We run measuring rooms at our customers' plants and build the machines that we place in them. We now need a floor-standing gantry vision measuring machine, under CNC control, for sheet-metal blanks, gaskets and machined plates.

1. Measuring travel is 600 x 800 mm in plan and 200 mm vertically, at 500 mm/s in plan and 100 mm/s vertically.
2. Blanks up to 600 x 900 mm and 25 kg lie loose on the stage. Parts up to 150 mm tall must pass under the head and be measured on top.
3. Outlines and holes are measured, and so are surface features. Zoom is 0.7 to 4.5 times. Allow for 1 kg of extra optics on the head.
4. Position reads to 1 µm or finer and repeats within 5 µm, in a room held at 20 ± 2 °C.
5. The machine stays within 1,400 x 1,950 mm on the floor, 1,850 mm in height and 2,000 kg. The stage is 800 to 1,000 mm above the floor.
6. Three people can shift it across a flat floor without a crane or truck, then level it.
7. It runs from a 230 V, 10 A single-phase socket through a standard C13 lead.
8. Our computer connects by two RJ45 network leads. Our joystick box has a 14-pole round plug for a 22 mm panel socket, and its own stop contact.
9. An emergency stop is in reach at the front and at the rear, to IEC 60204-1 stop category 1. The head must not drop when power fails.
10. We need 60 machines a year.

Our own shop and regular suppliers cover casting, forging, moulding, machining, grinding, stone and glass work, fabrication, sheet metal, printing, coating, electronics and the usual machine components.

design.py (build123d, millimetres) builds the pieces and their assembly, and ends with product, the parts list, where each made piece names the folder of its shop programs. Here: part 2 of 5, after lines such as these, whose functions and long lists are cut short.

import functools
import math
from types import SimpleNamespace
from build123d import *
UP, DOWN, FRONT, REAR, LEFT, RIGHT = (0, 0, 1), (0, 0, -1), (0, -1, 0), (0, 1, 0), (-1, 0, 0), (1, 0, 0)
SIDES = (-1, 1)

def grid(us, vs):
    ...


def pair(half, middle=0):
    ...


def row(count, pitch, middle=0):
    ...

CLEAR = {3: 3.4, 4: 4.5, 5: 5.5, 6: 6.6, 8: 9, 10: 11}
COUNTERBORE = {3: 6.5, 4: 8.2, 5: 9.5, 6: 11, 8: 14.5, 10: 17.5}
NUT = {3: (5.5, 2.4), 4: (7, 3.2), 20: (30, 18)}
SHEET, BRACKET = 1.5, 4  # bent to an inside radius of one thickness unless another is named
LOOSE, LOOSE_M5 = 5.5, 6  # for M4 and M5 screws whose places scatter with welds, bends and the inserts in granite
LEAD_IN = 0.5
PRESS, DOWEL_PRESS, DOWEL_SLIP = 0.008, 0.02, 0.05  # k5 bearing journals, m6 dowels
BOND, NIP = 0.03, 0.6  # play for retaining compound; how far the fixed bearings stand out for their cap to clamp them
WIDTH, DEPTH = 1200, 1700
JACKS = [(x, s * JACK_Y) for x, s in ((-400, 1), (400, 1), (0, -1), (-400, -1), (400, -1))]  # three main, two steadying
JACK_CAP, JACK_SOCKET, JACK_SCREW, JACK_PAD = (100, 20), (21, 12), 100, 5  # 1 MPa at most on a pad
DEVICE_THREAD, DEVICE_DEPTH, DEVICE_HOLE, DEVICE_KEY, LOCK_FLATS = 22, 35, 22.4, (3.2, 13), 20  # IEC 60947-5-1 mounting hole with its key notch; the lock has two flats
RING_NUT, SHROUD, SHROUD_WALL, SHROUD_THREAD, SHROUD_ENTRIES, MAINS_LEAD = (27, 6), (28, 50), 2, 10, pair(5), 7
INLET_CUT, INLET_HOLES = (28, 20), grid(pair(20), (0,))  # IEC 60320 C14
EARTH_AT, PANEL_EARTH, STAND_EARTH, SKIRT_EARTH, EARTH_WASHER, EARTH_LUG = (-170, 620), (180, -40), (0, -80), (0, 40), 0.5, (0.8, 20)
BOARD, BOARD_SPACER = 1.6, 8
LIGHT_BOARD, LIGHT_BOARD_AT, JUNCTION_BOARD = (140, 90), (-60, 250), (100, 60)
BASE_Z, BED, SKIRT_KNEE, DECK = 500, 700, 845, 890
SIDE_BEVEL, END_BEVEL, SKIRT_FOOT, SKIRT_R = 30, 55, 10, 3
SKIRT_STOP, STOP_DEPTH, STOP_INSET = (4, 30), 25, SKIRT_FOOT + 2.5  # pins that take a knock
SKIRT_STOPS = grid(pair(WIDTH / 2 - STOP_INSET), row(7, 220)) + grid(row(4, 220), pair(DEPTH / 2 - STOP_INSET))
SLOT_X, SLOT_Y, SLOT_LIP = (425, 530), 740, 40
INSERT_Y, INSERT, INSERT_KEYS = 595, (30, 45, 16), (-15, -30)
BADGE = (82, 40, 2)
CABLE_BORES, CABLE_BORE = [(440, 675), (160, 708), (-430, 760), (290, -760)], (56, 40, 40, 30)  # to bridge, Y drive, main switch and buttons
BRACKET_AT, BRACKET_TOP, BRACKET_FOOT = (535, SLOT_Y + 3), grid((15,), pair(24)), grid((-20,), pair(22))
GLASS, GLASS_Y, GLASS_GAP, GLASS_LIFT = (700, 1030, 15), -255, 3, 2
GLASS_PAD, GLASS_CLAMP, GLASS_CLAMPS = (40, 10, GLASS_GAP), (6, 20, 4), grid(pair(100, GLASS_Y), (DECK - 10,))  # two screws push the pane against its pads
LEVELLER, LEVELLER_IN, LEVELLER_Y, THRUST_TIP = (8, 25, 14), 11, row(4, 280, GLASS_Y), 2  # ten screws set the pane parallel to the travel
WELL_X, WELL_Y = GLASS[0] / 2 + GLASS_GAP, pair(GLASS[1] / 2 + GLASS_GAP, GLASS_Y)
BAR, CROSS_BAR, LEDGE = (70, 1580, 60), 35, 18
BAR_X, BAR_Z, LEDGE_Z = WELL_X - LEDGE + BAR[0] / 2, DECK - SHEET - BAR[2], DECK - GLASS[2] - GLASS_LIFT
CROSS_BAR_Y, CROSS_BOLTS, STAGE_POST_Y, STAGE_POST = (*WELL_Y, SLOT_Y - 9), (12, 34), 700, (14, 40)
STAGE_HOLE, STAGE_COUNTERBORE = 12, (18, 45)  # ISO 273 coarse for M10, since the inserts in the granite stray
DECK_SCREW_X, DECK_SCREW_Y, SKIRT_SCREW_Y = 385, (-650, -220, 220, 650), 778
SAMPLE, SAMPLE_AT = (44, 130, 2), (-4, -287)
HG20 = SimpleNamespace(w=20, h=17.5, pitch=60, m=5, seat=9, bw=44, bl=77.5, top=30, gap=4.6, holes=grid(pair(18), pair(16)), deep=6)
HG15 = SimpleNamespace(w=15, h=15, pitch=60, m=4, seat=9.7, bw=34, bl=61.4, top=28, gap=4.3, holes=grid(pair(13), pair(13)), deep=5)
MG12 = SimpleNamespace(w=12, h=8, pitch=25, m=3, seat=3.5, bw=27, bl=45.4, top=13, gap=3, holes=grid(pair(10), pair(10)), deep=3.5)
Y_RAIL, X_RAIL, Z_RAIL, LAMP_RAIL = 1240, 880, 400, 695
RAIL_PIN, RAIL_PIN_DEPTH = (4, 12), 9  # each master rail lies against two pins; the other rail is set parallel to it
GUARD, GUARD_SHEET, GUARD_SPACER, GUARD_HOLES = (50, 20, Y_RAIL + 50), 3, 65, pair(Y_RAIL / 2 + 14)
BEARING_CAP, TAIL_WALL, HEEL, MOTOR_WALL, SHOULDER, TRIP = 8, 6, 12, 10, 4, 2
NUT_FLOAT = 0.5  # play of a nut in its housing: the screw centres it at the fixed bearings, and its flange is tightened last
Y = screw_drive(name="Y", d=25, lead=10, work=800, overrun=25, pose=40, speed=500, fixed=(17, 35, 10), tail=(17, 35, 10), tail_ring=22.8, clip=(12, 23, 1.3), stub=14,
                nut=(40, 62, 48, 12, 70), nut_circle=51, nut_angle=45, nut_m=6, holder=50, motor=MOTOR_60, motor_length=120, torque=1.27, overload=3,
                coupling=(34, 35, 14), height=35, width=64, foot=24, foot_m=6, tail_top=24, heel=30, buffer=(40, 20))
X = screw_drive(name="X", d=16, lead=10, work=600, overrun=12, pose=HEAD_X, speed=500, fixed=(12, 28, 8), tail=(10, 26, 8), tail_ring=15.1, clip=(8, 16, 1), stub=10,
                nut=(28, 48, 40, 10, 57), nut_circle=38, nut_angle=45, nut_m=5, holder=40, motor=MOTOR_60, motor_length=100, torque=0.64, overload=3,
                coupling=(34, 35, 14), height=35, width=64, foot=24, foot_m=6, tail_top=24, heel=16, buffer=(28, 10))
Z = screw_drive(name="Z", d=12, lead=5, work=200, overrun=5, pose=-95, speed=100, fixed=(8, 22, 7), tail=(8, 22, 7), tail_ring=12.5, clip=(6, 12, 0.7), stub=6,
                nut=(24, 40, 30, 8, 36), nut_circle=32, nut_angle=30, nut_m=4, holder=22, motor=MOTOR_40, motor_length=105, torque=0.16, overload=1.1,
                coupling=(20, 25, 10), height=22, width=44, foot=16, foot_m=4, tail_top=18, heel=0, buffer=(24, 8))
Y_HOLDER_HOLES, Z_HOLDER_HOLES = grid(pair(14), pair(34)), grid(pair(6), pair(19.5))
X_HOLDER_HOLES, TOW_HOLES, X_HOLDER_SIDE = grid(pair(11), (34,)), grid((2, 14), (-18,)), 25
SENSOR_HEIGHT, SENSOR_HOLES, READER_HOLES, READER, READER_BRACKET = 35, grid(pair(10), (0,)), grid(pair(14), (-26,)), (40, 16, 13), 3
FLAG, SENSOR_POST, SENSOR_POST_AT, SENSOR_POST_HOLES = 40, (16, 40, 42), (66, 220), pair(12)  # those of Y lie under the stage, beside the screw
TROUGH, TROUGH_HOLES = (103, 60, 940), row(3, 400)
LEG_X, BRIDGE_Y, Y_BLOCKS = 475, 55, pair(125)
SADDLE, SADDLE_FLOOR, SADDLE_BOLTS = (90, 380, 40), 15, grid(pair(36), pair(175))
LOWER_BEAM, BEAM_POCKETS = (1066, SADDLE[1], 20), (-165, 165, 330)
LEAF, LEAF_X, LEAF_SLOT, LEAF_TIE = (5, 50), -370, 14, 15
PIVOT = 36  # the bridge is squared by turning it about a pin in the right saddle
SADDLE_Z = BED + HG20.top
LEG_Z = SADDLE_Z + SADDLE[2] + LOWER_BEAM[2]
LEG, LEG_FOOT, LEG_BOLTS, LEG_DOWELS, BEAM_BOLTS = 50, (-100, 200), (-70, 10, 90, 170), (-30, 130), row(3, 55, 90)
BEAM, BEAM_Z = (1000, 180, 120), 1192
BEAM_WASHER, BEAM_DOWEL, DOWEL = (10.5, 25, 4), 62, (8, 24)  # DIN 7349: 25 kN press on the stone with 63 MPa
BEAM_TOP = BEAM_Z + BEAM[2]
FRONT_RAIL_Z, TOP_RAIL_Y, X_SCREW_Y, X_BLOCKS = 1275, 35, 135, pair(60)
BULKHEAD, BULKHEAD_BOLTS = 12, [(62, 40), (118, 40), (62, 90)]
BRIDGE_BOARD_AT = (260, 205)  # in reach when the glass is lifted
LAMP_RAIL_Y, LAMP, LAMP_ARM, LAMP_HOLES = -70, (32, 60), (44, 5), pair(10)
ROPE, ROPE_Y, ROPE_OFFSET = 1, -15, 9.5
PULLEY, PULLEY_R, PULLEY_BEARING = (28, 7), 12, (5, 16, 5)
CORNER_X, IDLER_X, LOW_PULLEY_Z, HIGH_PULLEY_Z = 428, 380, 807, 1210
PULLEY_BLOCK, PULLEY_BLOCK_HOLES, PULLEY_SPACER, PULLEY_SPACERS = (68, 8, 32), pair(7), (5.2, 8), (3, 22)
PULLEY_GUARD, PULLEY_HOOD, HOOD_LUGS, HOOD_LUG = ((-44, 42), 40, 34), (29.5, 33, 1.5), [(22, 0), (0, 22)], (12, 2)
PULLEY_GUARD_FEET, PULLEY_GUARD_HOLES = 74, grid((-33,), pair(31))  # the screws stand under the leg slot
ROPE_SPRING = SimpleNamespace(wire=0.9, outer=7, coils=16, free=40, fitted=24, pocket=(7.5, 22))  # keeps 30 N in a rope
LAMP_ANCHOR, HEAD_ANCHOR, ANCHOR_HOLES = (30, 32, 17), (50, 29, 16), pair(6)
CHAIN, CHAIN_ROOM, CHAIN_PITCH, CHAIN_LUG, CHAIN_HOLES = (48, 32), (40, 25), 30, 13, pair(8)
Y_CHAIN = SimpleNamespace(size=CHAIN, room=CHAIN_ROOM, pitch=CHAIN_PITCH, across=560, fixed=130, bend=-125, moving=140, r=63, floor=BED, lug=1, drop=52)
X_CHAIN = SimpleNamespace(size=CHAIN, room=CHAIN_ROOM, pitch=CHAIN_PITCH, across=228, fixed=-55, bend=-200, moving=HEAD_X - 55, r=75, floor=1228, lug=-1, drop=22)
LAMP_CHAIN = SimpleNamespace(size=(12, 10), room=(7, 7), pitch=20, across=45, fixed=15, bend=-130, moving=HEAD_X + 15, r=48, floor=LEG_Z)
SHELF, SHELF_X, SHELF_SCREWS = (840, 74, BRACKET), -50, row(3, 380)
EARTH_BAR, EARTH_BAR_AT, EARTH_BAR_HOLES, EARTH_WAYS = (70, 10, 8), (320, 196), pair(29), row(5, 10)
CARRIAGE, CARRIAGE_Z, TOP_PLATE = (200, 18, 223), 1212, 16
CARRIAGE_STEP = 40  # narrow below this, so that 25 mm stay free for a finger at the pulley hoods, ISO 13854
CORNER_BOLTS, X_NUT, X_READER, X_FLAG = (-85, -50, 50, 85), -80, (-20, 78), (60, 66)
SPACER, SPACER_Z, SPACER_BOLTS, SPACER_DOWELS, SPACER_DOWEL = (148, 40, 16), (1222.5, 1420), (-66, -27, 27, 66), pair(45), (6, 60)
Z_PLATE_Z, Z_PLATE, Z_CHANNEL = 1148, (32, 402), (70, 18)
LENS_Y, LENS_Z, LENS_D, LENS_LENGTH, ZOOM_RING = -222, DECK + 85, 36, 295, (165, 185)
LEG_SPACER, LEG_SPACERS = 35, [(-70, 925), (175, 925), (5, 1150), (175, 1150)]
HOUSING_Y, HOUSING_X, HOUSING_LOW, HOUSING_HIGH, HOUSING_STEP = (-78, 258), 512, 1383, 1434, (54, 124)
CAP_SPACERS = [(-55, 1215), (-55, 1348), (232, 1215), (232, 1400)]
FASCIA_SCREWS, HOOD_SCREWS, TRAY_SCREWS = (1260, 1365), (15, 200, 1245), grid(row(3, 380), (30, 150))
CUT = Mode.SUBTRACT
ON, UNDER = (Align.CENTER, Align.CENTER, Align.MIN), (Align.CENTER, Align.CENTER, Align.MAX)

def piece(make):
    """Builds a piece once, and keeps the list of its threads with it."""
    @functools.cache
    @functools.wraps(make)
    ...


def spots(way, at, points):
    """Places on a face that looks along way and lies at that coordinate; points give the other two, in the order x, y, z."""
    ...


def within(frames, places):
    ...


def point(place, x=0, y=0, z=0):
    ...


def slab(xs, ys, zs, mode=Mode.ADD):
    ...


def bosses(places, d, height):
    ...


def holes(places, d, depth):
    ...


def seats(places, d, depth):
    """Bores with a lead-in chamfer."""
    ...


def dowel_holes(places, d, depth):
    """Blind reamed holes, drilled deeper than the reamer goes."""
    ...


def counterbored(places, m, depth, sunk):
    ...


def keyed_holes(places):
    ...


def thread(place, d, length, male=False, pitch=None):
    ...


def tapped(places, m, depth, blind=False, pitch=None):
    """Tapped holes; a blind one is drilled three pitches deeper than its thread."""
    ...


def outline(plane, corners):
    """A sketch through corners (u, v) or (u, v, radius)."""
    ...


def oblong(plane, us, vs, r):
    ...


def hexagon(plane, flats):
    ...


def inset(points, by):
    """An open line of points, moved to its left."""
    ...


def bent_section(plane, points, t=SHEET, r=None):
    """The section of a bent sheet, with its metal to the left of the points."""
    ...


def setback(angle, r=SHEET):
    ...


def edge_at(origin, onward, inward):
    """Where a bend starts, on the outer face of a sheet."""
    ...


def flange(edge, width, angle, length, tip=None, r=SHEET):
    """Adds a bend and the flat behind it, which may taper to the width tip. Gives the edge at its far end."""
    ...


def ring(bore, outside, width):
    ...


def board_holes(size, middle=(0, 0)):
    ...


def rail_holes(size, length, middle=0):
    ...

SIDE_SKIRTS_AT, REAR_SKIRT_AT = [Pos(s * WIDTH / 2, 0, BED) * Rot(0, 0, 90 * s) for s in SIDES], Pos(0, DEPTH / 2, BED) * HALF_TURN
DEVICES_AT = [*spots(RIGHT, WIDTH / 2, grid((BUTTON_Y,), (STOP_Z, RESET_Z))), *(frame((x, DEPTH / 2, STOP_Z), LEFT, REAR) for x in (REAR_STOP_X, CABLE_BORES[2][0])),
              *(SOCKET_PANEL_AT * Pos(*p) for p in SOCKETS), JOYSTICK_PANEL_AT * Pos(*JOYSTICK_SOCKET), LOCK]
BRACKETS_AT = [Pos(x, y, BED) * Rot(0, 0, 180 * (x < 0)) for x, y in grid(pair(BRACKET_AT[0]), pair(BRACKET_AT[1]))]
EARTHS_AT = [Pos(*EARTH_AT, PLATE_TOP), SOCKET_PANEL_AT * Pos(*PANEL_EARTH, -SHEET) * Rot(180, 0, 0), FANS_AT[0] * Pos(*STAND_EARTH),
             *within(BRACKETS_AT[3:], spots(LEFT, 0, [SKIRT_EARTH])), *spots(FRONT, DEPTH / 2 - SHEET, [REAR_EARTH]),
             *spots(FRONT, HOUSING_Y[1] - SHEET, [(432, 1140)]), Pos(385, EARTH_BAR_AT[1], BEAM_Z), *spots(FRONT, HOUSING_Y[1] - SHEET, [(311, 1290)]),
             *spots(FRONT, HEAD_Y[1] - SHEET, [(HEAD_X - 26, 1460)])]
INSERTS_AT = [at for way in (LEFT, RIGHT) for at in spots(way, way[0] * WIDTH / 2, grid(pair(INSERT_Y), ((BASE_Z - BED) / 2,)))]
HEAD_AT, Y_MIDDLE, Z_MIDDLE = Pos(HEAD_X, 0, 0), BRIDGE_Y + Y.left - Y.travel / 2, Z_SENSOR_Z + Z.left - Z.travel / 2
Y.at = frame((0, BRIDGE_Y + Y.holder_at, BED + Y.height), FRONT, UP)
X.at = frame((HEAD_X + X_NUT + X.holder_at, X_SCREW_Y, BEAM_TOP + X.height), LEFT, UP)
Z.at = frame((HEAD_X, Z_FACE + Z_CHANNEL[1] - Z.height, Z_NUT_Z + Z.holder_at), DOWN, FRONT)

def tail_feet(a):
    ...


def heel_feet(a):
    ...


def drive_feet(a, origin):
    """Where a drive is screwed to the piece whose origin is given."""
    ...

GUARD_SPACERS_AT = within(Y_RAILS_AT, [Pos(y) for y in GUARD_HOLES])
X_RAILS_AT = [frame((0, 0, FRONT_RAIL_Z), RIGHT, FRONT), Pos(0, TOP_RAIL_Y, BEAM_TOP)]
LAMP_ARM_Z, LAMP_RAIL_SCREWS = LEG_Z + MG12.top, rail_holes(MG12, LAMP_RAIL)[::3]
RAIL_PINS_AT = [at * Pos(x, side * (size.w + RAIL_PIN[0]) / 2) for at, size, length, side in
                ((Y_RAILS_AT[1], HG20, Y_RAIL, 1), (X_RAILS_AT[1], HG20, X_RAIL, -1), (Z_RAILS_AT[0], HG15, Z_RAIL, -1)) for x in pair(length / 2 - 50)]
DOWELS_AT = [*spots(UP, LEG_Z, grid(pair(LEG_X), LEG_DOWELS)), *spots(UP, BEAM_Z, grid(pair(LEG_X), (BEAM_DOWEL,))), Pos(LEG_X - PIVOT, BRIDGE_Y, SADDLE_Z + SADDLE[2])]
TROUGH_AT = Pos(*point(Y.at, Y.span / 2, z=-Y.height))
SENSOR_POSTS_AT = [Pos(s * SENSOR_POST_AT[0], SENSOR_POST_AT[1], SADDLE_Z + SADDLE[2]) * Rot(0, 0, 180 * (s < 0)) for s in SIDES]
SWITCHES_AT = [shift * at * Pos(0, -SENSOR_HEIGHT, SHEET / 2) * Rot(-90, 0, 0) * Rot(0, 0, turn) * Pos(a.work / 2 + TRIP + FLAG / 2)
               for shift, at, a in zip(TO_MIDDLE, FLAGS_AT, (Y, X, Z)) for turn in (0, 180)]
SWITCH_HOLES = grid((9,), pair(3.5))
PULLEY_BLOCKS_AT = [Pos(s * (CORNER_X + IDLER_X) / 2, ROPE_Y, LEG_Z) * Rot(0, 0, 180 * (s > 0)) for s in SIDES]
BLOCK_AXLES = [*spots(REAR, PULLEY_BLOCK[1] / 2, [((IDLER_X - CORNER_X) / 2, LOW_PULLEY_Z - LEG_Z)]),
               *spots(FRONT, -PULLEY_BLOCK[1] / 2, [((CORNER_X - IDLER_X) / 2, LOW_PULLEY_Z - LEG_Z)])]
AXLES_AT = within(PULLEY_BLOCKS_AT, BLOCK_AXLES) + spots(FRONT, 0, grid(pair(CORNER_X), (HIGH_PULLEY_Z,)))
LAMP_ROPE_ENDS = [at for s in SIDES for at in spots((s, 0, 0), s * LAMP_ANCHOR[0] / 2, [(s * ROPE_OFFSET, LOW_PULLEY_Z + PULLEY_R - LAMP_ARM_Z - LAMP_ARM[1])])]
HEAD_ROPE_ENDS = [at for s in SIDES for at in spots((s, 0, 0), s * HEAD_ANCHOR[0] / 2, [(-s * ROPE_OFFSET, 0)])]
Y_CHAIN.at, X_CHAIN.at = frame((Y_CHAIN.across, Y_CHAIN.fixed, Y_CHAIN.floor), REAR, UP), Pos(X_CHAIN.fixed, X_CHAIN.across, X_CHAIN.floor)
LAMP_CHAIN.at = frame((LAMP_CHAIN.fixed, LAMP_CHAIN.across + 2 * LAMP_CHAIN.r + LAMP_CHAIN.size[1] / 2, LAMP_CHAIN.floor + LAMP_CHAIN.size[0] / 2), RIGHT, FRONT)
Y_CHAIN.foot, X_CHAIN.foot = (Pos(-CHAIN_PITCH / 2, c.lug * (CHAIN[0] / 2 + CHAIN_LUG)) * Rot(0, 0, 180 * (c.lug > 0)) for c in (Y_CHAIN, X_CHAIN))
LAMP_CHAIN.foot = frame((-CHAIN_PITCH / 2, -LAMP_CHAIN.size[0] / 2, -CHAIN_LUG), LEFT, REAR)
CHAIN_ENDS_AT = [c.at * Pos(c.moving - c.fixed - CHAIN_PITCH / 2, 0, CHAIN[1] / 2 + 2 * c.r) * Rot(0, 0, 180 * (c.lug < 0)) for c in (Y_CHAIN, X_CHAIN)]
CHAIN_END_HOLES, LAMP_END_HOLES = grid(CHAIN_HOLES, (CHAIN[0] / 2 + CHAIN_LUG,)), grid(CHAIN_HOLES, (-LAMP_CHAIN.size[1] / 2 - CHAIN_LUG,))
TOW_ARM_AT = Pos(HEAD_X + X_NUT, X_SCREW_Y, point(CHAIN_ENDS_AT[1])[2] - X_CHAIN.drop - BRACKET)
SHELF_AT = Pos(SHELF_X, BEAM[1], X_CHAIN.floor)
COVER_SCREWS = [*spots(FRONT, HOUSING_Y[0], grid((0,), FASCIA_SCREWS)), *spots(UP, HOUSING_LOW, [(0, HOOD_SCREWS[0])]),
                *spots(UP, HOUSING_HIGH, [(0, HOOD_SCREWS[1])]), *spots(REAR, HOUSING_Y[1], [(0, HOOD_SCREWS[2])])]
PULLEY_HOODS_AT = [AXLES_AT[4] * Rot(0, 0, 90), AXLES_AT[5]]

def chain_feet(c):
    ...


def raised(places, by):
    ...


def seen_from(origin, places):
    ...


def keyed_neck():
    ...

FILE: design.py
@piece
def make_switch_shroud():  # shuts in the main switch's 230 V terminals, which lie behind the open left leg slot
    d, length = SHROUD
    with BuildPart() as p:
        Cylinder(d / 2, length, align=UNDER)
        tapped([Pos()], DEVICE_THREAD, SHROUD_THREAD, pitch=1.5)
        holes([Pos(0, 0, -SHROUD_THREAD)], d - 2 * SHROUD_WALL, length - SHROUD_THREAD - SHROUD_WALL)
        holes(spots(DOWN, -length, grid(SHROUD_ENTRIES, (0,))), MAINS_LEAD, SHROUD_WALL)
    return p.part


@piece
def make_data_socket():
    with BuildPart() as p:
        bosses([Pos()], 28, 4)
        keyed_neck()
        slab(pair(5.95), pair(4.2), (-12, 4), CUT)  # RJ45 mouth
    return p.part


@piece
def make_joystick_socket():
    with BuildPart() as p:
        bosses([Pos()], 28, 3)
        bosses([Pos()], 20, 12)
        keyed_neck()
        holes([Pos(0, 0, 12)], 16, 9)
    return p.part


@piece
def make_ring_nut():
    with BuildPart() as p:
        extrude(hexagon(Plane.XY, RING_NUT[0]), -RING_NUT[1])
        tapped([Pos()], DEVICE_THREAD, RING_NUT[1], pitch=1.5)
    return p.part


@piece
def make_mains_inlet():
    with BuildPart() as p:
        extrude(oblong(Plane.XY, pair(25), pair(11.5), 6), 3)
        extrude(oblong(Plane.XY, pair(INLET_CUT[0] / 2 - 0.3), pair(INLET_CUT[1] / 2 - 0.3), 2), -25)
        extrude(outline(Plane.XY.offset(3), [(-12.2, -8.1), (12.2, -8.1), (12.2, 3.5), (7.6, 8.1), (-7.6, 8.1), (-12.2, 3.5)]), -17, mode=CUT)
        with Locations((-7, -2, -14), (0, 2, -14), (7, -2, -14)):
            Box(2, 4, 13, align=ON)
        holes(spots(UP, 3, INLET_HOLES), CLEAR[3], 3)
    return p.part


@piece
def make_earth_stud():
    with BuildPart() as p:
        extrude(hexagon(Plane.XY, NUT[4][0]), -2.8)
        bosses([Pos()], 4, 12)
        thread(Pos(0, 0, 12), 4, 12, male=True)
    return p.part


@piece
def make_lock_washer():  # DIN 6798 A
    with BuildPart() as p:
        bosses([Pos()], 8, EARTH_WASHER)
        Hole(2.15)
        with PolarLocations(4, 11):
            Box(1.6, 0.5, 2, mode=CUT)
    return p.part


@piece
def make_earth_lug():
    t, height = EARTH_LUG
    with BuildPart() as p:
        extrude(oblong(Plane.XY, (-4, 13), pair(4), 3.5), t)
        Hole(2.15)
        bosses([Pos(9)], 5, height)  # crimp barrel
    return p.part


@piece
def make_earth_bar():
    with BuildPart() as p:
        Box(*EARTH_BAR, align=ON)
        holes(spots(UP, EARTH_BAR[2], grid(EARTH_BAR_HOLES, (0,))), CLEAR[4], EARTH_BAR[2])
        holes(spots(UP, EARTH_BAR[2], grid(EARTH_WAYS, (0,))), 4.2, 6)
    return p.part


def bare_board(size):
    with BuildPart() as p:
        slab(pair(size[0] / 2), pair(size[1] / 2), (0, BOARD))
        holes(spots(UP, BOARD, board_holes(size)), 3.2, BOARD)
    return p.part


@piece
def make_light_board():
    return bare_board(LIGHT_BOARD)


@piece
def make_junction_board():
    return bare_board(JUNCTION_BOARD)


def energy_chain(c):
    (width, height), gap = c.size, c.pitch // 4
    bend, middle, end = c.bend - c.fixed, height / 2 + c.r, c.moving - c.fixed
    with BuildPart() as p:
        for (w, h), mode in ((c.size, Mode.ADD), (c.room, CUT)):
            inner, outer = c.r - h / 2, c.r + h / 2
            with BuildSketch(Plane.XZ):
                with Locations((bend, middle)):
                    Circle(outer)
                    Circle(inner, mode=CUT)
                    Rectangle(outer, 2 * outer, align=(Align.MIN, Align.CENTER), mode=CUT)
                for z, length in ((middle - c.r, -bend), (middle + c.r, end - bend)):
                    with Locations((bend, z)):
                        Rectangle(length, h, align=(Align.MIN, Align.CENTER))
            extrude(amount=w / 2, both=True, mode=mode)
        knuckles = [*(Pos(x, 0, middle - c.r) for x in range(-CHAIN_PITCH - gap - 1, bend + gap, -c.pitch)),
                    *(Pos(x, 0, middle + c.r) for x in range(end - CHAIN_PITCH - gap - 1, bend + gap, -c.pitch)),
                    *(Pos(bend, 0, middle) * Rot(0, turn, 0) * Pos(0, 0, -c.r) for turn in row(int(math.pi * c.r / c.pitch), math.degrees(c.pitch / c.r), 90))]
        with Locations(*knuckles):
            Box(2 * gap, c.room[0], height + 6, mode=CUT)
        with Locations(*within(knuckles, [Pos(0, 0, z) for z in pair(height / 2)])):
            Box(c.pitch / 10, width, height / 2, mode=CUT)
        extrude(oblong(Plane(c.foot), pair(CHAIN_PITCH / 2), (-6, CHAIN_LUG + 1), 1), 4)
        holes(raised(chain_feet(c), 4), CLEAR[4], 4)
    return p.part


@piece
def make_y_chain():
    return energy_chain(Y_CHAIN)


@piece
def make_x_chain():
    return energy_chain(X_CHAIN)


@piece
def make_lamp_chain():
    return energy_chain(LAMP_CHAIN)


@piece
def make_chain_end(drop):
    half, top = CHAIN[0] / 2 + 2, CHAIN[1] / 2 + 2
    with BuildPart() as p:
        extrude(outline(Plane.YZ, [(-half, -top), (0, -top), (0, -drop), (half, -drop), (half, top, 3), (-half, top, 3)]), CHAIN_PITCH / 2, both=True)
        slab(pair(CHAIN_PITCH / 2), (0, half + 4), (-drop, 0))
        slab(pair(CHAIN_PITCH / 2), (0, CHAIN[0] / 2 + CHAIN_LUG + 6), (-drop, 4 - drop))
        slab(pair(CHAIN_PITCH / 2), pair(CHAIN[0] / 2 + 0.2), (-drop, CHAIN[1] / 2 + 0.2), CUT)
        holes(spots(UP, 4 - drop, CHAIN_END_HOLES), CLEAR[4], 4)
    return p.part


@piece
def make_lamp_chain_end():
    top, side = LAMP_CHAIN.size[0] + 0.2 - MG12.top - LAMP_ARM[1], LAMP_CHAIN.size[1] / 2 + 0.2
    with BuildPart() as p:
        slab(pair(CHAIN_PITCH / 2), (-side - 2, side), (top - 9, 4))
        slab(pair(CHAIN_PITCH / 2), (-side - CHAIN_LUG - 6, 0), (0, 4))
        slab(pair(CHAIN_PITCH / 2), pair(side), (top - 9, top), CUT)
        holes(spots(UP, 4, LAMP_END_HOLES), CLEAR[4], 4)
    return p.part


@piece
def make_chain_shelf():
    length, width, t = SHELF
    with BuildPart() as p:
        extrude(bent_section(Plane.YZ, [(width, 0), (0, 0), (0, -32)], t), length / 2, both=True)
        holes(spots(REAR, t, grid(SHELF_SCREWS, (-20,))), LOOSE_M5, t)
        tapped(within([SHELF_AT.inverse() * X_CHAIN.at], chain_feet(X_CHAIN)), 4, t)
        tapped(within([SHELF_AT.inverse() * Pos(*EARTH_BAR_AT)], spots(UP, X_CHAIN.floor, grid(EARTH_BAR_HOLES, (0,)))), 4, t)
    return p.part


@piece
def make_tow_arm():
    with BuildPart() as p:
        extrude(outline(Plane.XY, [(-21, 10, 3), (6, 10, 3), (27, 45, 3), (27, 65, 3), (-7, 65, 3), (-21, 30, 3)]), BRACKET)
        holes(spots(UP, BRACKET, [(-x, -y) for x, y in TOW_HOLES]), CLEAR[4], BRACKET)
        tapped(within([TOW_ARM_AT.inverse() * CHAIN_ENDS_AT[1]], spots(UP, -X_CHAIN.drop, CHAIN_END_HOLES)), 4, BRACKET)
    return p.part


# ---------------------------------------------------------------- base, skirt and stage

@piece
def make_granite_base():
    """Lapped to grade 00 by the stone works, which also bonds in the threaded inserts."""
    origin = (0, 0, BED)
    with BuildPart() as p:
        slab(pair(WIDTH / 2), pair(DEPTH / 2), (BASE_Z - BED, 0))
        chamfer(p.edges().filter_by(Axis.Z), 4)
        holes(INSERTS_AT, INSERT[0] + 0.2, INSERT[1])
        holes(spots(UP, 0, SKIRT_STOPS), SKIRT_STOP[0] + 0.05, STOP_DEPTH)
        holes(seen_from(origin, RAIL_PINS_AT[:2]), RAIL_PIN[0] + DOWEL_SLIP, RAIL_PIN_DEPTH)
        seats(spots(DOWN, BASE_Z - BED, JACKS), JACK_CAP[0] + 3, JACK_CAP[1] + JACK_PAD)
        for at, d in zip(CABLE_BORES, CABLE_BORE):
            holes([Pos(*at)], d, BED - BASE_Z)
        tapped(spots(UP, 0, grid(pair(LEG_X), rail_holes(HG20, Y_RAIL, Y_MIDDLE))), 5, 15)
        tapped(spots(UP, 0, grid(pair(BAR_X), pair(STAGE_POST_Y))), 10, 22)
        tapped(drive_feet(Y, origin) + seen_from(origin, within(BRACKETS_AT, spots(UP, 0, BRACKET_FOOT))), 6, 16)
        tapped(seen_from(origin, within([Y_CHAIN.at], chain_feet(Y_CHAIN)) + GUARD_SPACERS_AT + [TROUGH_AT * Pos(0, y) for y in TROUGH_HOLES]), 4, 10)
        tapped(seen_from(origin, within(SWITCHES_AT[:2], spots(UP, 0, SWITCH_HOLES))), 3, 8)
    return p.part


@piece
def make_lifting_insert():
    d, length, m = INSERT
    with BuildPart() as p:
        Cylinder(d / 2, length, align=UNDER)
        chamfer(p.edges().sort_by(Axis.Z)[-1], 1)
        for z in INSERT_KEYS:  # keys for the epoxy
            revolve(outline(Plane.XZ, [(d / 2 - 2, z), (d, z), (d, z - 4), (d / 2 - 2, z - 4)]).faces(), Axis.Z, mode=CUT)
        tapped([Pos()], m, length)
    return p.part


@piece
def make_badge():
    with BuildPart() as p:
        with BuildSketch():
            Ellipse(BADGE[0] / 2, BADGE[1] / 2)
        extrude(amount=BADGE[2])
    return p.part


def skirt(length, bevel, mitre, foot, rim, rim_width):
    """A wall on y = 0 with a foot, a mitred bevel and a rim, all folded toward +y. Gives the rim's free edge."""
    lean = math.degrees(math.atan2(bevel, DECK - SKIRT_KNEE))
    knee = SKIRT_KNEE - BED - setback(lean, SKIRT_R)
    slab(pair(length / 2), (0, SHEET), (setback(90, SKIRT_R), knee))
    flange(edge_at((0, 0, setback(90, SKIRT_R)), DOWN, REAR), foot, 90, SKIRT_FOOT - setback(90, SKIRT_R), r=SKIRT_R)
    slope = math.hypot(bevel, DECK - SKIRT_KNEE) - setback(lean, SKIRT_R) - setback(90 - lean, SKIRT_R)
    top = flange(edge_at((0, 0, knee), UP, REAR), length, lean, slope, mitre, r=SKIRT_R)
    for a, b in [(s * rim / 2, s * (rim / 2 + 2)) for s in SIDES if rim < mitre]:
        extrude(outline(top, [(a, 0), (b, 0), (b, -SHEET), (a, -SHEET)]), SHEET, mode=CUT)  # bend relief
    return flange(top, rim, 90 - lean, rim_width - setback(90 - lean, SKIRT_R), r=SKIRT_R)


def side_skirt():
    rim = skirt(DEPTH, SIDE_BEVEL, DEPTH - 2 * END_BEVEL + 2, DEPTH, 2 * SLOT_Y - 1, WIDTH / 2 - SIDE_BEVEL - SLOT_X[1] - setback(90, SKIRT_R))
    flange(rim, 2 * SLOT_Y - 1, 90, SLOT_LIP - setback(90, SKIRT_R), r=SKIRT_R)
    holes(spots(UP, DECK - BED, grid(pair(BRACKET_AT[1] + BRACKET_TOP[0][1]), (WIDTH / 2 - BRACKET_AT[0] - BRACKET_TOP[0][0],))), LOOSE, SHEET)


@piece
def make_side_skirt():
    with BuildPart() as p:
        side_skirt()
    return p.part


@piece
def make_button_skirt():
    with BuildPart() as p:
        side_skirt()
        keyed_holes(within([SIDE_SKIRTS_AT[1].inverse()], DEVICES_AT[:2]))
    return p.part


def end_skirt():
    rim = WIDTH - 2 * SIDE_BEVEL - 2
    skirt(WIDTH - 4 * SHEET, END_BEVEL, rim, WIDTH - 2 * SKIRT_FOOT - 2, rim, DEPTH / 2 - END_BEVEL - SLOT_Y)
    screws = grid(pair(DECK_SCREW_X), (SKIRT_SCREW_Y,)) + grid(pair(BRACKET_AT[0] + BRACKET_TOP[1][0]), (BRACKET_AT[1] + BRACKET_TOP[1][1],))
    holes(spots(UP, DECK - BED, [(x, DEPTH / 2 - y) for x, y in screws]), LOOSE, SHEET)


@piece
def make_front_skirt():
    with BuildPart() as p:
        end_skirt()
        extrude(oblong(Plane.XY.offset(DECK - BED), pair(WELL_X), (DEPTH / 2 + WELL_Y[0], DEPTH / 2), 2), -SHEET, mode=CUT)
    return p.part


@piece
def make_rear_skirt():
    with BuildPart() as p:
        end_skirt()
        keyed_holes(within([REAR_SKIRT_AT.inverse()], DEVICES_AT[2:4]))
        holes([REAR_SKIRT_AT.inverse() * EARTHS_AT[4]], CLEAR[4], SHEET)
    return p.part


@piece
def make_skirt_bracket():
    top = DECK - SHEET - BED
    with BuildPart() as p:
        extrude(bent_section(Plane.XZ, [(30, top), (0, top), (0, BRACKET), (-35, BRACKET)], BRACKET), 36, both=True)
        holes(spots(UP, BRACKET, BRACKET_FOOT), CLEAR[6], BRACKET)
        holes(spots(LEFT, 0, [SKIRT_EARTH]), CLEAR[4], BRACKET)
        tapped(spots(UP, top, BRACKET_TOP), 4, BRACKET)
    return p.part


@piece
def make_deck_plate():
    x = SLOT_X[0]
    with BuildPart() as p:
        extrude(bent_section(Plane.XZ, [(x, -SLOT_LIP), (x, 0), (-x, 0), (-x, -SLOT_LIP)]), SLOT_Y - 0.5, both=True)
        extrude(oblong(Plane.XY, pair(WELL_X), WELL_Y, 2), -SHEET, mode=CUT)
        holes(spots(UP, 0, grid(pair(DECK_SCREW_X), DECK_SCREW_Y)), CLEAR[4], SHEET)
        holes(spots(RIGHT, x, [(y, z - DECK) for y, z in GLASS_CLAMPS]), CLEAR[4], SHEET)  # for the key of the glass clamps
    return p.part


def leveller_holes(points):
    """Threads in a ledge of the glass frame, with a way for the key from below."""
    m, ledge = LEVELLER[0], LEDGE_Z - BAR_Z
    holes(spots(DOWN, 0, points), CLEAR[m], ledge - 2.5 * m)
    tapped(spots(UP, ledge, points), m, 2.5 * m)


def frame_bar(clamps=()):
    """The right-hand bar of the glass frame"""
    w, length, h = BAR
    with BuildPart() as p:
        Box(w, length, h, align=ON)
        slab((-w / 2, LEDGE - w / 2), pair(length / 2), (LEDGE_Z - BAR_Z, h), CUT)
        over_posts = spots(UP, h, grid((0,), pair(STAGE_POST_Y)))
        holes(over_posts, STAGE_HOLE, h)
        holes(over_posts, *STAGE_COUNTERBORE)
        counterbored(spots(RIGHT, w / 2, grid(CROSS_BAR_Y, CROSS_BOLTS)), 6, w, 25)
        tapped(spots(UP, h, grid((DECK_SCREW_X - BAR_X,), (*DECK_SCREW_Y, *pair(SKIRT_SCREW_Y)))), 4, 10, blind=True)
        leveller_holes(grid((WELL_X - LEVELLER_IN - BAR_X,), LEVELLER_Y))
        if clamps:
            places = spots(RIGHT, w / 2, [(y, z - BAR_Z) for y, z in clamps])
            holes(places, COUNTERBORE[GLASS_CLAMP[0]], 35)
            tapped(raised(places, -35), GLASS_CLAMP[0], w - LEDGE - 35)
    return p.part


@piece
def make_frame_bar_right():
    return frame_bar(GLASS_CLAMPS)


@piece
def make_frame_bar_left():
    return mirror(frame_bar(), Plane.YZ)


@piece
def make_cross_bar():
    half = WELL_X - LEDGE
    with BuildPart() as p:
        slab(pair(half), (-LEDGE, CROSS_BAR - LEDGE), (0, BAR[2]))
        slab(pair(half), (-LEDGE, 0), (LEDGE_Z - BAR_Z, BAR[2]), CUT)
        leveller_holes([(0, -LEVELLER_IN)])
        for s in SIDES:
            tapped(spots((s, 0, 0), s * half, grid((0,), CROSS_BOLTS)), 6, 18, blind=True)
    return p.part


@piece
def make_stage_post():
    return ring(*STAGE_POST, BAR_Z - BED)


@piece
def make_stage_glass():
    with BuildPart() as p:
        Box(*GLASS, align=UNDER)
        chamfer(p.edges(), 0.8)
    return p.part


@piece
def make_glass_pad():
    with BuildPart() as p:
        Box(*GLASS_PAD, align=ON)
    return p.part


@piece
def make_thrust_screw(m, length, pad):
    with BuildPart() as p:
        bosses([Pos()], pad, THRUST_TIP)
        bosses([Pos(0, 0, THRUST_TIP)], m, length)
        extrude(hexagon(Plane.XY.offset(THRUST_TIP + length), m / 2), -m / 2, mode=CUT)
        thread(Pos(0, 0, THRUST_TIP + length), m, length, male=True)
    return p.part


@piece
def make_sample():
    """The sheet-metal part that lies on the glass to be measured."""
    w, length, t = SAMPLE
    with BuildPart() as p:
        extrude(oblong(Plane.XY, pair(w / 2), pair(length / 2), 4), t)
        extrude(oblong(Plane.XY, pair(w / 2 - 8), pair(length / 2 - 35), 4), t, mode=CUT)
        holes(spots(UP, t, grid((0,), pair(length / 2 - 16))), 9, t)
    return p.part


# ---------------------------------------------------------------- guides, drives and sensors

def rail_section(size, play=0):
    w, h = size.w / 2 + play, size.h + play
    side = [(w, 0), (w, 0.3 * size.h), (w - 0.12 * size.w, 0.42 * size.h), (w - 0.12 * size.w, 0.62 * size.h), (w, 0.76 * size.h), (w, h - 1), (w - 1, h)]
    return outline(Plane.YZ, side + [(-y, z) for y, z in side[::-1]])


def profile_rail(size, length):
    with BuildPart() as p:
        extrude(rail_section(size), length / 2, both=True)
        counterbored(spots(UP, size.h, grid(rail_holes(size, length), (0,))), size.m, size.h, size.h - size.seat)
    return p.part


def ball_block(size):
    with BuildPart() as p:
        slab(pair(0.33 * size.bl), pair(size.bw / 2), (size.gap, size.top))
        extrude(oblong(Plane.YZ, pair(size.bw / 2 - 0.5), (size.gap, size.top - 1), 2), size.bl / 2, both=True)  # return caps and wipers
        extrude(rail_section(size, 0.04), size.bl / 2, both=True, mode=CUT)
        tapped(spots(UP, size.top, size.holes), size.m, size.deep)
    return p.part


@piece
def make_rail(axis):
    return profile_rail(*{"Y": (HG20, Y_RAIL), "X": (HG20, X_RAIL), "Z": (HG15, Z_RAIL), "lamp": (MG12, LAMP_RAIL)}[axis])


@piece
def make_block(width):
    return ball_block({20: HG20, 15: HG15, 12: MG12}[width])


@piece
def make_rail_guard():
    """Roofs a Y rail under the open leg slot."""
    half, lip, length, t = GUARD[0] / 2, *GUARD[1:], GUARD_SHEET
    with BuildPart() as p:
        extrude(bent_section(Plane.XZ, [(half, t - lip), (half, t), (-half, t), (-half, t - lip)], t), length / 2, both=True)
        holes(spots(UP, t, grid((0,), GUARD_HOLES)), CLEAR[4], t)
    return p.part


@piece
def make_screw_trough():
    """Keeps the grease of the Y screw from the scale and the limit switches."""
    width, height, length = TROUGH
    with BuildPart() as p:
        extrude(bent_section(Plane.XZ, [(-width / 2, height), (-width / 2, 0), (width / 2, 0), (width / 2, height)]), length / 2, both=True)
        holes(spots(UP, SHEET, grid((0,), TROUGH_HOLES)), LOOSE, SHEET)
    return p.part


DRIVES = {a.name: a for a in (Y, X, Z)}
AXIS = [(0, 0)]


def drive_housing(a):
    """Carries the fixed bearings and the motor in line, with the coupling between them."""
    half = a.width / 2
    with BuildPart() as p:
        slab((-a.length, -NIP), pair(half), (-a.height, half))
        slab((MOTOR_WALL - a.length, -a.seat - SHOULDER), pair(half), (a.floor - a.height, half), CUT)
        seats(spots(RIGHT, -NIP, AXIS), a.fixed[1], a.seat - NIP)
        holes(spots(RIGHT, 0, AXIS), a.fixed[1] - 4, a.seat + SHOULDER)
        seats(spots(LEFT, -a.length, AXIS), a.motor[1], 4)
        holes(spots(LEFT, -a.length, AXIS), a.coupling[0] + 3, MOTOR_WALL)
        tapped(spots(RIGHT, -NIP, a.cap_holes), 4, 11, blind=True)
        tapped(spots(LEFT, -a.length, [h for h in a.motor_holes if h[1] > 0]), a.motor[5], MOTOR_WALL)
        tapped(spots(LEFT, -a.length, [h for h in a.motor_holes if h[1] < 0]), a.motor[5], MOTOR_WALL, blind=True)
        holes(spots(UP, a.floor - a.height, a.feet), CLEAR[a.foot_m], a.floor)
    return p.part


def bearing_cap(a):
    """Bears on the outer rings alone; its screws are tightened crosswise to 1.2 N m and no more."""
    with BuildPart() as p:
        extrude(oblong(Plane.XY, pair(a.width / 2 - 1), pair(a.width / 2 - 1), 3), BEARING_CAP)
        Hole(a.d / 2 + 1.5)
        counterbored(spots(UP, BEARING_CAP, a.cap_holes), 4, BEARING_CAP, 4.5)
    return p.part


def tail_block(a):
    """The bearing floats in it as the screw warms; that of the short, upright Z screw is bonded in."""
    with BuildPart() as p:
        slab((-TAIL_WALL, a.tail[2]), pair(a.width / 2), (-a.height, a.tail_top))
        seats(spots(RIGHT, a.tail[2], AXIS), a.tail[1] + BOND * (a is Z), a.tail[2] + 1)
        holes(spots(RIGHT, a.tail[2], AXIS), a.d + 3, a.tail[2] + TAIL_WALL)
        holes(spots(UP, a.tail_top, [(x - a.span, y) for x, y in tail_feet(a)]), CLEAR[a.foot_m], a.height + a.tail_top)
        if a.heel:
            slab((a.tail[2], a.tail[2] + a.heel), pair(a.width / 2), (-a.height, HEEL - a.height))
            holes(spots(UP, HEEL - a.height, [(x - a.span, y) for x, y in heel_feet(a)]), CLEAR[a.foot_m], HEEL)
    return p.part


def nut_seat(a):
    seats(spots(LEFT, -a.holder / 2, AXIS), a.nut[0] + NUT_FLOAT, a.holder)
    tapped(spots(LEFT, -a.holder / 2, a.nut_holes), a.nut_m, 2 * a.nut_m + 4, blind=True)


@piece
def make_y_nut_housing():
    top = SADDLE_Z + SADDLE[2] - BED - Y.height
    with BuildPart() as p:
        slab(pair(Y.holder / 2), pair(45), (-28, top))
        nut_seat(Y)
        tapped(spots(UP, top, Y_HOLDER_HOLES), 8, 17, blind=True)
    return p.part

@piece
def make_x_nut_housing():
    ledge, top = HG20.top - X.height, point(TOW_ARM_AT)[2] - BEAM_TOP - X.height
    with BuildPart() as p:
        slab(pair(X.holder / 2), (-X_HOLDER_SIDE, 43), (-28, top))
        slab(pair(X.holder / 2), (X_HOLDER_SIDE, 43), (ledge, top), CUT)
        nut_seat(X)
        tapped(spots(UP, ledge, X_HOLDER_HOLES), 6, 14, blind=True)
        tapped(spots(UP, top, TOW_HOLES), 4, 9, blind=True)
    return p.part


@piece
def make_z_nut_housing():
    top = HG15.top + Z_CHANNEL[1] - Z.height
    with BuildPart() as p:
        slab(pair(Z.holder / 2), pair(25), (-16, top))
        nut_seat(Z)
        tapped(spots(UP, top, Z_HOLDER_HOLES), 4, 10, blind=True)
    return p.part


@piece
def make_y_drive_housing():
    return drive_housing(Y)


@piece
def make_x_drive_housing():
    return drive_housing(X)


@piece
def make_z_drive_housing():
    return drive_housing(Z)


@piece
def make_y_bearing_cap():
    return bearing_cap(Y)


@piece
def make_x_bearing_cap():
    return bearing_cap(X)


@piece
def make_z_bearing_cap():
    return bearing_cap(Z)


@piece
def make_y_tail_block():
    return tail_block(Y)


@piece
def make_x_tail_block():
    return tail_block(X)


@piece
def make_z_tail_block():
    return tail_block(Z)


@piece
def make_y_buffer():
    return ring(Y.d + 3, *Y.buffer)


@piece
def make_x_buffer():
    return ring(X.d + 3, *X.buffer)


@piece
def make_z_buffer():
    return ring(Z.d + 3, *Z.buffer)


@piece
def make_ball_screw(axis):
    a = DRIVES[axis]
    clip = a.span + a.tail[2]
    steps = [(-a.hub - a.coupling[2], a.stub), (2 - a.hub, a.fixed[0]), (0, a.d), (a.span - 3, min(a.d, a.tail[0] + 4)), (a.span, a.tail[0] + PRESS),
             (clip, a.clip[0]), (clip + a.clip[2] + 0.05, a.tail[0]), (clip + 5, 0)]
    with BuildPart() as p:
        for (start, d), (end, _) in zip(steps, steps[1:]):
            bosses([Pos(0, 0, start)], d, end - start)
        rims = p.edges().filter_by(GeomType.CIRCLE).sort_by(Axis.Z)
        chamfer([rims[0], rims[-1]], LEAD_IN)
        thread(Pos(0, 0, 2 - a.seat), a.fixed[0], a.hub - a.seat, male=True, pitch=1)
    return p.part


@piece
def make_ball_nut(axis):  # DIN 69051 flange
    a = DRIVES[axis]
    body, rim, flats, thick, length = a.nut
    with BuildPart() as p:
        bosses(spots(RIGHT, 0, AXIS), rim, thick)
        slab((0, thick), pair(rim), pair(flats / 2), Mode.INTERSECT)
        bosses(spots(RIGHT, 0, AXIS), body - 0.04, length)
        holes(spots(LEFT, 0, AXIS), a.d + 0.1, length)
        holes(spots(LEFT, 0, a.nut_holes), CLEAR[a.nut_m], thick)
    return p.part


@piece
def make_lock_nut(axis):
    a = DRIVES[axis]
    with BuildPart() as p:
        Cylinder(a.d / 2, 6, align=UNDER)
        extrude(hexagon(Plane.XY.offset(-6), a.d + 2), -8)
        tapped([Pos()], a.fixed[0], 14, pitch=1)
    return p.part


@piece
def make_coupling(axis):
    a = DRIVES[axis]
    d, length, grip = a.coupling
    with BuildPart() as p:
        Cylinder(d / 2, length, align=UNDER)
        for z in (-grip, grip + 1.5 - length):  # disc packs between the clamp hubs
            revolve(outline(Plane.XZ, [(d / 2 - 3, z), (d, z), (d, z - 1.5), (d / 2 - 3, z - 1.5)]).faces(), Axis.Z, mode=CUT)
        holes([Pos()], a.stub, grip + 1)
        holes(spots(DOWN, -length, AXIS), a.motor[3], grip + 1)
        holes(spots(RIGHT, d / 2, grid((0.35 * d,), (-grip / 2, grip / 2 - length))), d / 6, 0.35 * d)
    return p.part


@piece
def make_motor(axis):
    a = DRIVES[axis]
    size, pilot, _, shaft, _, m = a.motor
    with BuildPart() as p:
        extrude(oblong(Plane.YZ, pair(size / 2), pair(size / 2), 3), -7)
        extrude(oblong(Plane.YZ, pair(size / 2), pair(size / 2), 3), 28 - a.motor_length)
        for y, z in a.motor_holes:
            slab((-a.motor_length, -7), pair(m + 1.5, y), pair(m + 1.5, z), CUT)
        bosses(spots(LEFT, 28 - a.motor_length, AXIS), size - 4, 28)  # encoder
        slab((34 - a.motor_length, 56 - a.motor_length), (0, size / 2 + 12), pair(9))  # keyed plug for power, encoder and brake
        bosses(spots(RIGHT, 0, AXIS), pilot - 0.04, 3)
        holes(spots(RIGHT, 3, AXIS), shaft + 0.1, 43)
        holes(spots(RIGHT, 0, a.motor_holes), CLEAR[m], 7)
    return p.part


@piece
def make_motor_shaft(axis):
    a = DRIVES[axis]
    with BuildPart() as p:
        bosses([Pos(0, 0, -39.9)], a.motor[3], a.motor[4] + 39.9)
        chamfer(p.edges().sort_by(Axis.Z)[-1], LEAD_IN)
    return p.part


@piece
def make_inner_ring(bearing, over):
    return ring(bearing[0], over, bearing[2])


@piece
def make_outer_ring(bearing, over):
    return ring(over + 0.1, bearing[1], bearing[2])


@piece
def make_e_clip(groove, outside, thick):
    with BuildPart() as p:
        bosses([Pos()], outside, thick)
        Hole(groove / 2)
        slab((0, outside), pair(0.42 * groove), (0, thick), CUT)
    return p.part


@piece
def make_scale(axis):
    with BuildPart() as p:
        Box(DRIVES[axis].travel + 60, 8, 0.2, align=ON)
    return p.part


@piece
def make_read_head():
    with BuildPart() as p:
        extrude(oblong(Plane.XY, pair(READER[0] / 2), pair(READER[1] / 2, READER_HOLES[0][1]), 1.5), READER[2])
        holes(spots(UP, READER[2], READER_HOLES), CLEAR[3], READER[2])
    return p.part


@piece
def make_reader_bracket():
    with BuildPart() as p:
        extrude(oblong(Plane.XY, pair(READER[0] / 2), (2 - SENSOR_HEIGHT, 6), 2), READER_BRACKET)
        with BuildSketch(), Locations(*SENSOR_HOLES):
            SlotCenterToCenter(2, CLEAR[3], rotation=90)  # sets the read head's 0.8 mm gap
        extrude(amount=READER_BRACKET, mode=CUT)
        tapped(spots(UP, READER_BRACKET, READER_HOLES), 3, READER_BRACKET)
    return p.part


@piece
def make_flag():
    with BuildPart() as p:
        extrude(oblong(Plane.XY, pair(FLAG / 2), (11 - SENSOR_HEIGHT, 5), 2), SHEET)
        holes(spots(UP, SHEET, SENSOR_HOLES), CLEAR[3], SHEET)
    return p.part


@piece
def make_sensor_post():
    with BuildPart() as p:
        Box(*SENSOR_POST, align=UNDER)
        tapped(spots(UP, 0, grid((0,), SENSOR_POST_HOLES)), 5, 14, blind=True)
        tapped(spots(RIGHT, SENSOR_POST[0] / 2, [(y, SENSOR_HEIGHT - HG20.top - SADDLE[2]) for y, _ in SENSOR_HOLES]), 3, 9, blind=True)
    return p.part


@piece
def make_limit_switch():
    with BuildPart() as p:
        slab(pair(3.5), pair(6.8), (0, 22))
        slab(pair(3.5), pair(2.5), (8, 22), CUT)
        slab((0, 14), pair(6.8), (0, 3))
        holes(spots(UP, 3, SWITCH_HOLES), CLEAR[3], 3)
    return p.part


# ---------------------------------------------------------------- bridge

@piece
def make_saddle():
    w, length, h = SADDLE
    with BuildPart() as p:
        Box(w, length, h, align=ON)
        slab(pair(GUARD[0] / 2 + 2), pair(length / 2), (SADDLE_FLOOR, h), CUT)  # the rail guard passes through
        holes(spots(UP, SADDLE_FLOOR, [(v, y + u) for y in Y_BLOCKS for u, v in HG20.holes]), CLEAR[5], SADDLE_FLOOR)
        tapped(spots(UP, h, SADDLE_BOLTS), 8, 18, blind=True)
        dowel_holes([Pos(PIVOT, 0, h)], DOWEL[0] - DOWEL_PRESS, 14)
    return p.part


@piece
def make_lower_beam():
    origin, t = (0, BRIDGE_Y, LEG_Z), LOWER_BEAM[2]
    with BuildPart() as p:
        extrude(oblong(Plane.XY, pair(LOWER_BEAM[0] / 2), pair(LOWER_BEAM[1] / 2), 6), -t)
        for x in BEAM_POCKETS:
            extrude(oblong(Plane.XY.offset(-t), pair(75, x), (-50, 105), 15), 10, mode=CUT)
        edge, beside = LOWER_BEAM[1] / 2, (LEAF[0] + LEAF_SLOT) / 2
        with BuildSketch():
            with Locations((LEAF_X + beside, 0)):
                SlotOverall(2 * (edge - LEAF_TIE), LEAF_SLOT, rotation=90)
            with Locations(*grid((LEAF_X - beside,), pair(edge))):
                SlotOverall(2 * (LEAF_TIE + LEAF_SLOT + LEAF[1]), LEAF_SLOT, rotation=90)
        extrude(amount=-t, mode=CUT)
        counterbored(seen_from(origin, within(SENSOR_POSTS_AT, spots(UP, t, grid((0,), SENSOR_POST_HOLES)))), 5, t, 6)
        counterbored(spots(UP, 0, [(x + u, v) for x in pair(LEG_X) for u, v in SADDLE_BOLTS] + [(v, u) for u, v in Y_HOLDER_HOLES]), 8, t, 9)
        counterbored(seen_from(origin, spots(DOWN, LEG_Z - t, grid(pair(LEG_X), LEG_BOLTS))), 10, t, 11)
        seats(seen_from(origin, DOWELS_AT[:4]), DOWEL[0] - DOWEL_PRESS, t)
        seats(spots(DOWN, -t, [(LEG_X - PIVOT, 0)]), DOWEL[0] + DOWEL_SLIP, t)
        tapped(seen_from(origin, spots(UP, LEG_Z, grid(LAMP_RAIL_SCREWS, (LAMP_RAIL_Y,)) + board_holes(JUNCTION_BOARD, BRIDGE_BOARD_AT))), 3, 9, blind=True)
        chains = within(CHAIN_ENDS_AT[:1], spots(UP, -Y_CHAIN.drop, CHAIN_END_HOLES)) + within([LAMP_CHAIN.at], chain_feet(LAMP_CHAIN))
        tapped(seen_from(origin, within(PULLEY_BLOCKS_AT, spots(UP, 0, grid(PULLEY_BLOCK_HOLES, (0,)) + PULLEY_GUARD_HOLES)) + chains), 4, 11, blind=True)
    return p.part


@piece
def make_leg():
    front, rear, top = *LEG_FOOT, BEAM_Z - LEG_Z
    with BuildPart() as p:
        extrude(outline(Plane.YZ, [(front, 0), (rear, 0), (rear, top), (-20, top), (front, 150)]), LEG / 2, both=True)
        extrude(outline(Plane.YZ, [(-45, 160, 25), (150, 160, 25), (150, 335, 25), (10, 335, 25)]), LEG / 2, both=True, mode=CUT)
        tapped(spots(DOWN, 0, grid((0,), LEG_BOLTS)) + spots(UP, top, grid((0,), BEAM_BOLTS)), 10, 30, blind=True)
        dowel_holes(spots(DOWN, 0, grid((0,), LEG_DOWELS)), DOWEL[0] + DOWEL_SLIP, 14)
        dowel_holes([Pos(0, BEAM_DOWEL, top)], DOWEL[0] - DOWEL_PRESS, 14)
        for s in SIDES:
            tapped(spots((s, 0, 0), s * LEG / 2, [(y, z - LEG_Z) for y, z in LEG_SPACERS]), 4, 10, blind=True)
    return p.part


@piece
def make_crossbeam():
    """Granite, lapped and fitted with inserts and dowel bushes by the stone works."""
    origin, (length, depth, h) = (0, 0, BEAM_Z), BEAM
    with BuildPart() as p:
        slab(pair(length / 2), (0, depth), (0, h))
        chamfer(p.edges().filter_by(Axis.X), 2)
        holes(spots(UP, h, grid(pair(LEG_X), BEAM_BOLTS)), CLEAR[10], h)
        seats(spots(DOWN, 0, grid(pair(LEG_X), (BEAM_DOWEL,))), DOWEL[0] + DOWEL_SLIP, 14)
        holes(seen_from(origin, RAIL_PINS_AT[2:4]), RAIL_PIN[0] + DOWEL_SLIP, RAIL_PIN_DEPTH)
        tapped(seen_from(origin, within(X_RAILS_AT, spots(UP, 0, grid(rail_holes(HG20, X_RAIL), (0,)))) + AXLES_AT[4:]), 5, 15)
        tapped(seen_from(origin, within([SHELF_AT], spots(REAR, 0, grid(SHELF_SCREWS, (-20,))))), 5, 15)
        tapped(drive_feet(X, origin), 6, 16)
        tapped(spots(LEFT, -length / 2, BULKHEAD_BOLTS) + spots(RIGHT, length / 2, BULKHEAD_BOLTS), 8, 16)
        tapped(spots(DOWN, 0, TRAY_SCREWS) + seen_from(origin, within(PULLEY_HOODS_AT, spots(UP, 0, HOOD_LUGS))), 4, 10)
        tapped(seen_from(origin, within(SWITCHES_AT[2:4], spots(UP, 0, SWITCH_HOLES))), 3, 8)
    return p.part


def housing_line(bottom):
    """The outside of the beam housing from its rear edge over the top to its front edge, above that bottom."""
    (front, rear), low, high = HOUSING_Y, HOUSING_LOW - bottom, HOUSING_HIGH - bottom
    return [(rear, 0), (rear, high), (HOUSING_STEP[1], high), (HOUSING_STEP[0], low), (front, low), (front, 0)]


@piece
def make_bulkhead():
    a, b, c, d, e, f = inset(housing_line(BEAM_Z), SHEET)
    with BuildPart() as p:
        extrude(outline(Plane.YZ, [(*a, 4), (*b, 4), (c[0] + 4, c[1], 10), (d[0] + 4, d[1], 12), (*e, 4), (*f, 4)]), BULKHEAD / 2, both=True)
        extrude(oblong(Plane.YZ, pair(48, X_SCREW_Y), pair(38, BEAM[2] + X.height), 12), BULKHEAD / 2, both=True, mode=CUT)  # the X motor is drawn off through it
        holes(spots(RIGHT, BULKHEAD / 2, BULKHEAD_BOLTS), CLEAR[8], BULKHEAD)
        tapped(spots(RIGHT, BULKHEAD / 2, [(y, z - BEAM_Z) for y, z in CAP_SPACERS]), 4, BULKHEAD)
        tapped(seen_from((0, 0, BEAM_Z), raised(COVER_SCREWS, -SHEET)), 4, 10, blind=True)
    return p.part


@piece
def make_pulley():
    (d, w), root = PULLEY, PULLEY_R - ROPE / 2
    with BuildPart() as p:
        Cylinder(d / 2, w)
        revolve(outline(Plane.XZ, [(root, -1), (d, -1), (d, 1), (root, 1)]).faces(), Axis.Z, mode=CUT)
        Hole((PULLEY_BEARING[1] - 3) / 2)
        seats([Pos(0, 0, w / 2)], PULLEY_BEARING[1] + BOND, (w + PULLEY_BEARING[2]) / 2)  # a 625 bearing is bonded in
    return p.part


@piece
def make_short_pulley_spacer():
    return ring(*PULLEY_SPACER, PULLEY_SPACERS[0])


@piece
def make_long_pulley_spacer():
    return ring(*PULLEY_SPACER, PULLEY_SPACERS[1])


@piece
def make_pulley_block():
    with BuildPart() as p:
        Box(*PULLEY_BLOCK, align=ON)
        tapped(BLOCK_AXLES, 5, PULLEY_BLOCK[1])
        holes(spots(UP, PULLEY_BLOCK[2], grid(PULLEY_BLOCK_HOLES, (0,))), CLEAR[4], PULLEY_BLOCK[2])
    return p.part


@piece
def make_pulley_guard():
    """Keeps fingers that come through a leg slot out of the ropes' nips. It slides out from under the glass frame when a rope is renewed."""
    (start, end), half, top, foot = PULLEY_GUARD[0], PULLEY_GUARD[1] / 2, PULLEY_GUARD[2], PULLEY_GUARD_FEET / 2
    with BuildPart() as p:
        extrude(bent_section(Plane.YZ.offset(start), [(foot, SHEET), (half, SHEET), (half, top), (-half, top), (-half, SHEET), (-foot, SHEET)]), end - start)
        flange(edge_at((end, 0, top), RIGHT, DOWN), 2 * ROPE_OFFSET - 4, 90, top - 2 - setback(90))
        extrude(oblong(Plane.XY.offset(top), pair(15, start), pair(3, ROPE_OFFSET), 2), -SHEET, mode=CUT)  # the rope rises here
        holes(spots(UP, top, grid(PULLEY_BLOCK_HOLES, (0,))), 9.5, SHEET)  # round the heads of the block's screws
        holes(spots(UP, SHEET, PULLEY_GUARD_HOLES), LOOSE, SHEET)
    return p.part


@piece
def make_pulley_hood():
    """Shuts an upper pulley in, so closely that the rope cannot leave its groove."""
    (bore, depth, wall), (width, t) = PULLEY_HOOD, HOOD_LUG
    with BuildPart() as p:
        bosses([Pos()], bore + 2 * wall, depth + wall)
        fillet(p.edges().sort_by(Axis.Z)[-1], wall)
        with BuildSketch():
            for x, y in HOOD_LUGS:
                SlotCenterPoint((x / 2, y / 2), (x, y), width)
        extrude(amount=t)
        holes(spots(DOWN, 0, AXIS), bore, depth)
        slab(pair(1.2, PULLEY_R), (-bore, 0), (0, depth - 6), CUT)
        slab((-bore, 0), pair(1.2, PULLEY_R), (0, depth - 6), CUT)
        holes(spots(UP, t, HOOD_LUGS), CLEAR[4], t)
    return p.part


@piece
def make_lamp_arm():
    w, t = LAMP_ARM
    with BuildPart() as p:
        extrude(oblong(Plane.XY, pair(w / 2), (LENS_Y - w / 2 - LAMP_RAIL_Y, LAMP_CHAIN.across - 9 - LAMP_RAIL_Y), 6), t)
        holes(spots(UP, t, MG12.holes + grid(LAMP_HOLES, (LENS_Y - LAMP_RAIL_Y,))), CLEAR[3], t)
        tapped(spots(UP, t, grid(ANCHOR_HOLES, (ROPE_Y - LAMP_RAIL_Y,)) + [(x, LAMP_CHAIN.across + y - LAMP_RAIL_Y) for x, y in LAMP_END_HOLES]), 4, t)
    return p.part


@piece
def make_backlight():
    d, h = LAMP
    with BuildPart() as p:
        bosses([Pos()], d, h)
        holes([Pos(0, 0, h)], d - 8, 2)
        for z in row(4, 5, 20):  # cooling fins
            revolve(outline(Plane.XZ, [(d / 2 - 3, z), (d, z), (d, z + 2), (d / 2 - 3, z + 2)]).faces(), Axis.Z, mode=CUT)
        tapped(spots(DOWN, 0, grid(LAMP_HOLES, (0,))), 3, 7)
    return p.part


@piece
def make_lamp_anchor():
    with BuildPart() as p:
        Box(*LAMP_ANCHOR, align=ON)
        counterbored(spots(UP, LAMP_ANCHOR[2], grid(ANCHOR_HOLES, (0,))), 4, LAMP_ANCHOR[2], 5)
        holes(LAMP_ROPE_ENDS, CLEAR[4], LAMP_ANCHOR[0])
        holes([at * Rot(180, 0, 0) for at in raised(LAMP_ROPE_ENDS, -LAMP_ANCHOR[0])], *ROPE_SPRING.pocket)  # two locked nuts on the tensioner press the spring in
    return p.part


@piece
def make_head_anchor():
    back = -HG20.top - ROPE_Y
    with BuildPart() as p:
        slab(pair(HEAD_ANCHOR[0] / 2), (back, back + HEAD_ANCHOR[1]), pair(HEAD_ANCHOR[2] / 2))
        tapped(spots(FRONT, back, grid(ANCHOR_HOLES, (0,))), 4, 10, blind=True)
        tapped(HEAD_ROPE_ENDS, 4, 11, blind=True)
    return p.part


@piece
def make_rope_end(length):
    with BuildPart() as p:
        bosses([Pos(0, 0, 8 - length)], 4, length)
        extrude(hexagon(Plane.XY.offset(8), 4.5), 10)
        thread(Pos(0, 0, 8), 4, length, male=True)
    return p.part


@piece
def make_rope_spring():
    return ring(ROPE_SPRING.outer - 2 * ROPE_SPRING.wire, ROPE_SPRING.outer, ROPE_SPRING.fitted)


# ---------------------------------------------------------------- carriage, slide and optics

@piece
def make_carriage_plate():
    origin, (w, t, h) = (0, 0, CARRIAGE_Z), CARRIAGE
    ledge, side = BEAM_TOP + HG20.top, [(SPACER[0] / 2, 0, 2), (SPACER[0] / 2, CARRIAGE_STEP, 9), (w / 2, CARRIAGE_STEP, 4), (w / 2, h, 4)]
    with BuildPart() as p:
        extrude(outline(Plane.XZ, side + [(-x, z, r) for x, z, r in side[::-1]]), t)
        extrude(oblong(Plane.XZ, pair(20), (ledge - CARRIAGE_Z, 2 * h), 12), t, mode=CUT)  # cable way
        counterbored(seen_from(origin, spots(FRONT, -t, [(x + u, FRONT_RAIL_Z + v) for x in X_BLOCKS for u, v in HG20.holes])), 5, t, 7)
        counterbored(seen_from(origin, spots(FRONT, -t, grid(CORNER_BOLTS, (ledge + TOP_PLATE / 2,)))), 6, t, 7)
        counterbored(seen_from(origin, spots(FRONT, -t, grid(ANCHOR_HOLES, (HIGH_PULLEY_Z + PULLEY_R,)))), 4, t, 6)
        tapped(seen_from(origin, spots(FRONT, -t, grid(SPACER_BOLTS, SPACER_Z))), 6, t)
        dowel_holes(seen_from(origin, spots(FRONT, -t, grid(SPACER_DOWELS, SPACER_Z))), SPACER_DOWEL[0] + DOWEL_SLIP, 11)
    return p.part


@piece
def make_carriage_top():
    half, front, tongue, end = CARRIAGE[0] / 2, -HG20.top, X_NUT + X.holder / 2, X_SCREW_Y - X_HOLDER_SIDE - 0.5
    with BuildPart() as p:
        extrude(outline(Plane.XY, [(-half, front), (half, front), (half, X_FLAG[1]), (10, X_FLAG[1], 9), (10, X_READER[1]),
                                   (tongue, X_READER[1], 12), (tongue, end), (-half, end)]), TOP_PLATE)
        counterbored(spots(UP, TOP_PLATE, [(x + u, TOP_RAIL_Y + v) for x in X_BLOCKS for u, v in HG20.holes]), 5, TOP_PLATE, 5)
        counterbored(spots(UP, TOP_PLATE, [(X_NUT + x, X_SCREW_Y - y) for x, y in X_HOLDER_HOLES]), 6, TOP_PLATE, 7)
        tapped(spots(FRONT, front, grid(CORNER_BOLTS, (TOP_PLATE / 2,))), 6, 17, blind=True)
        for x, y in (X_READER, X_FLAG):
            tapped(spots(REAR, y, [(x + u, SENSOR_HEIGHT - HG20.top) for u, _ in SENSOR_HOLES]), 3, 9, blind=True)
    return p.part


@piece
def make_head_spacer():  # reaches round the fascia
    with BuildPart() as p:
        slab(pair(SPACER[0] / 2), (-SPACER[1], 0), pair(SPACER[2] / 2))
        holes(spots(REAR, 0, grid(SPACER_BOLTS, (0,))), CLEAR[6], SPACER[1])
        seats(spots(REAR, 0, grid(SPACER_DOWELS, (0,))), SPACER_DOWEL[0] - DOWEL_PRESS, SPACER[1])
    return p.part
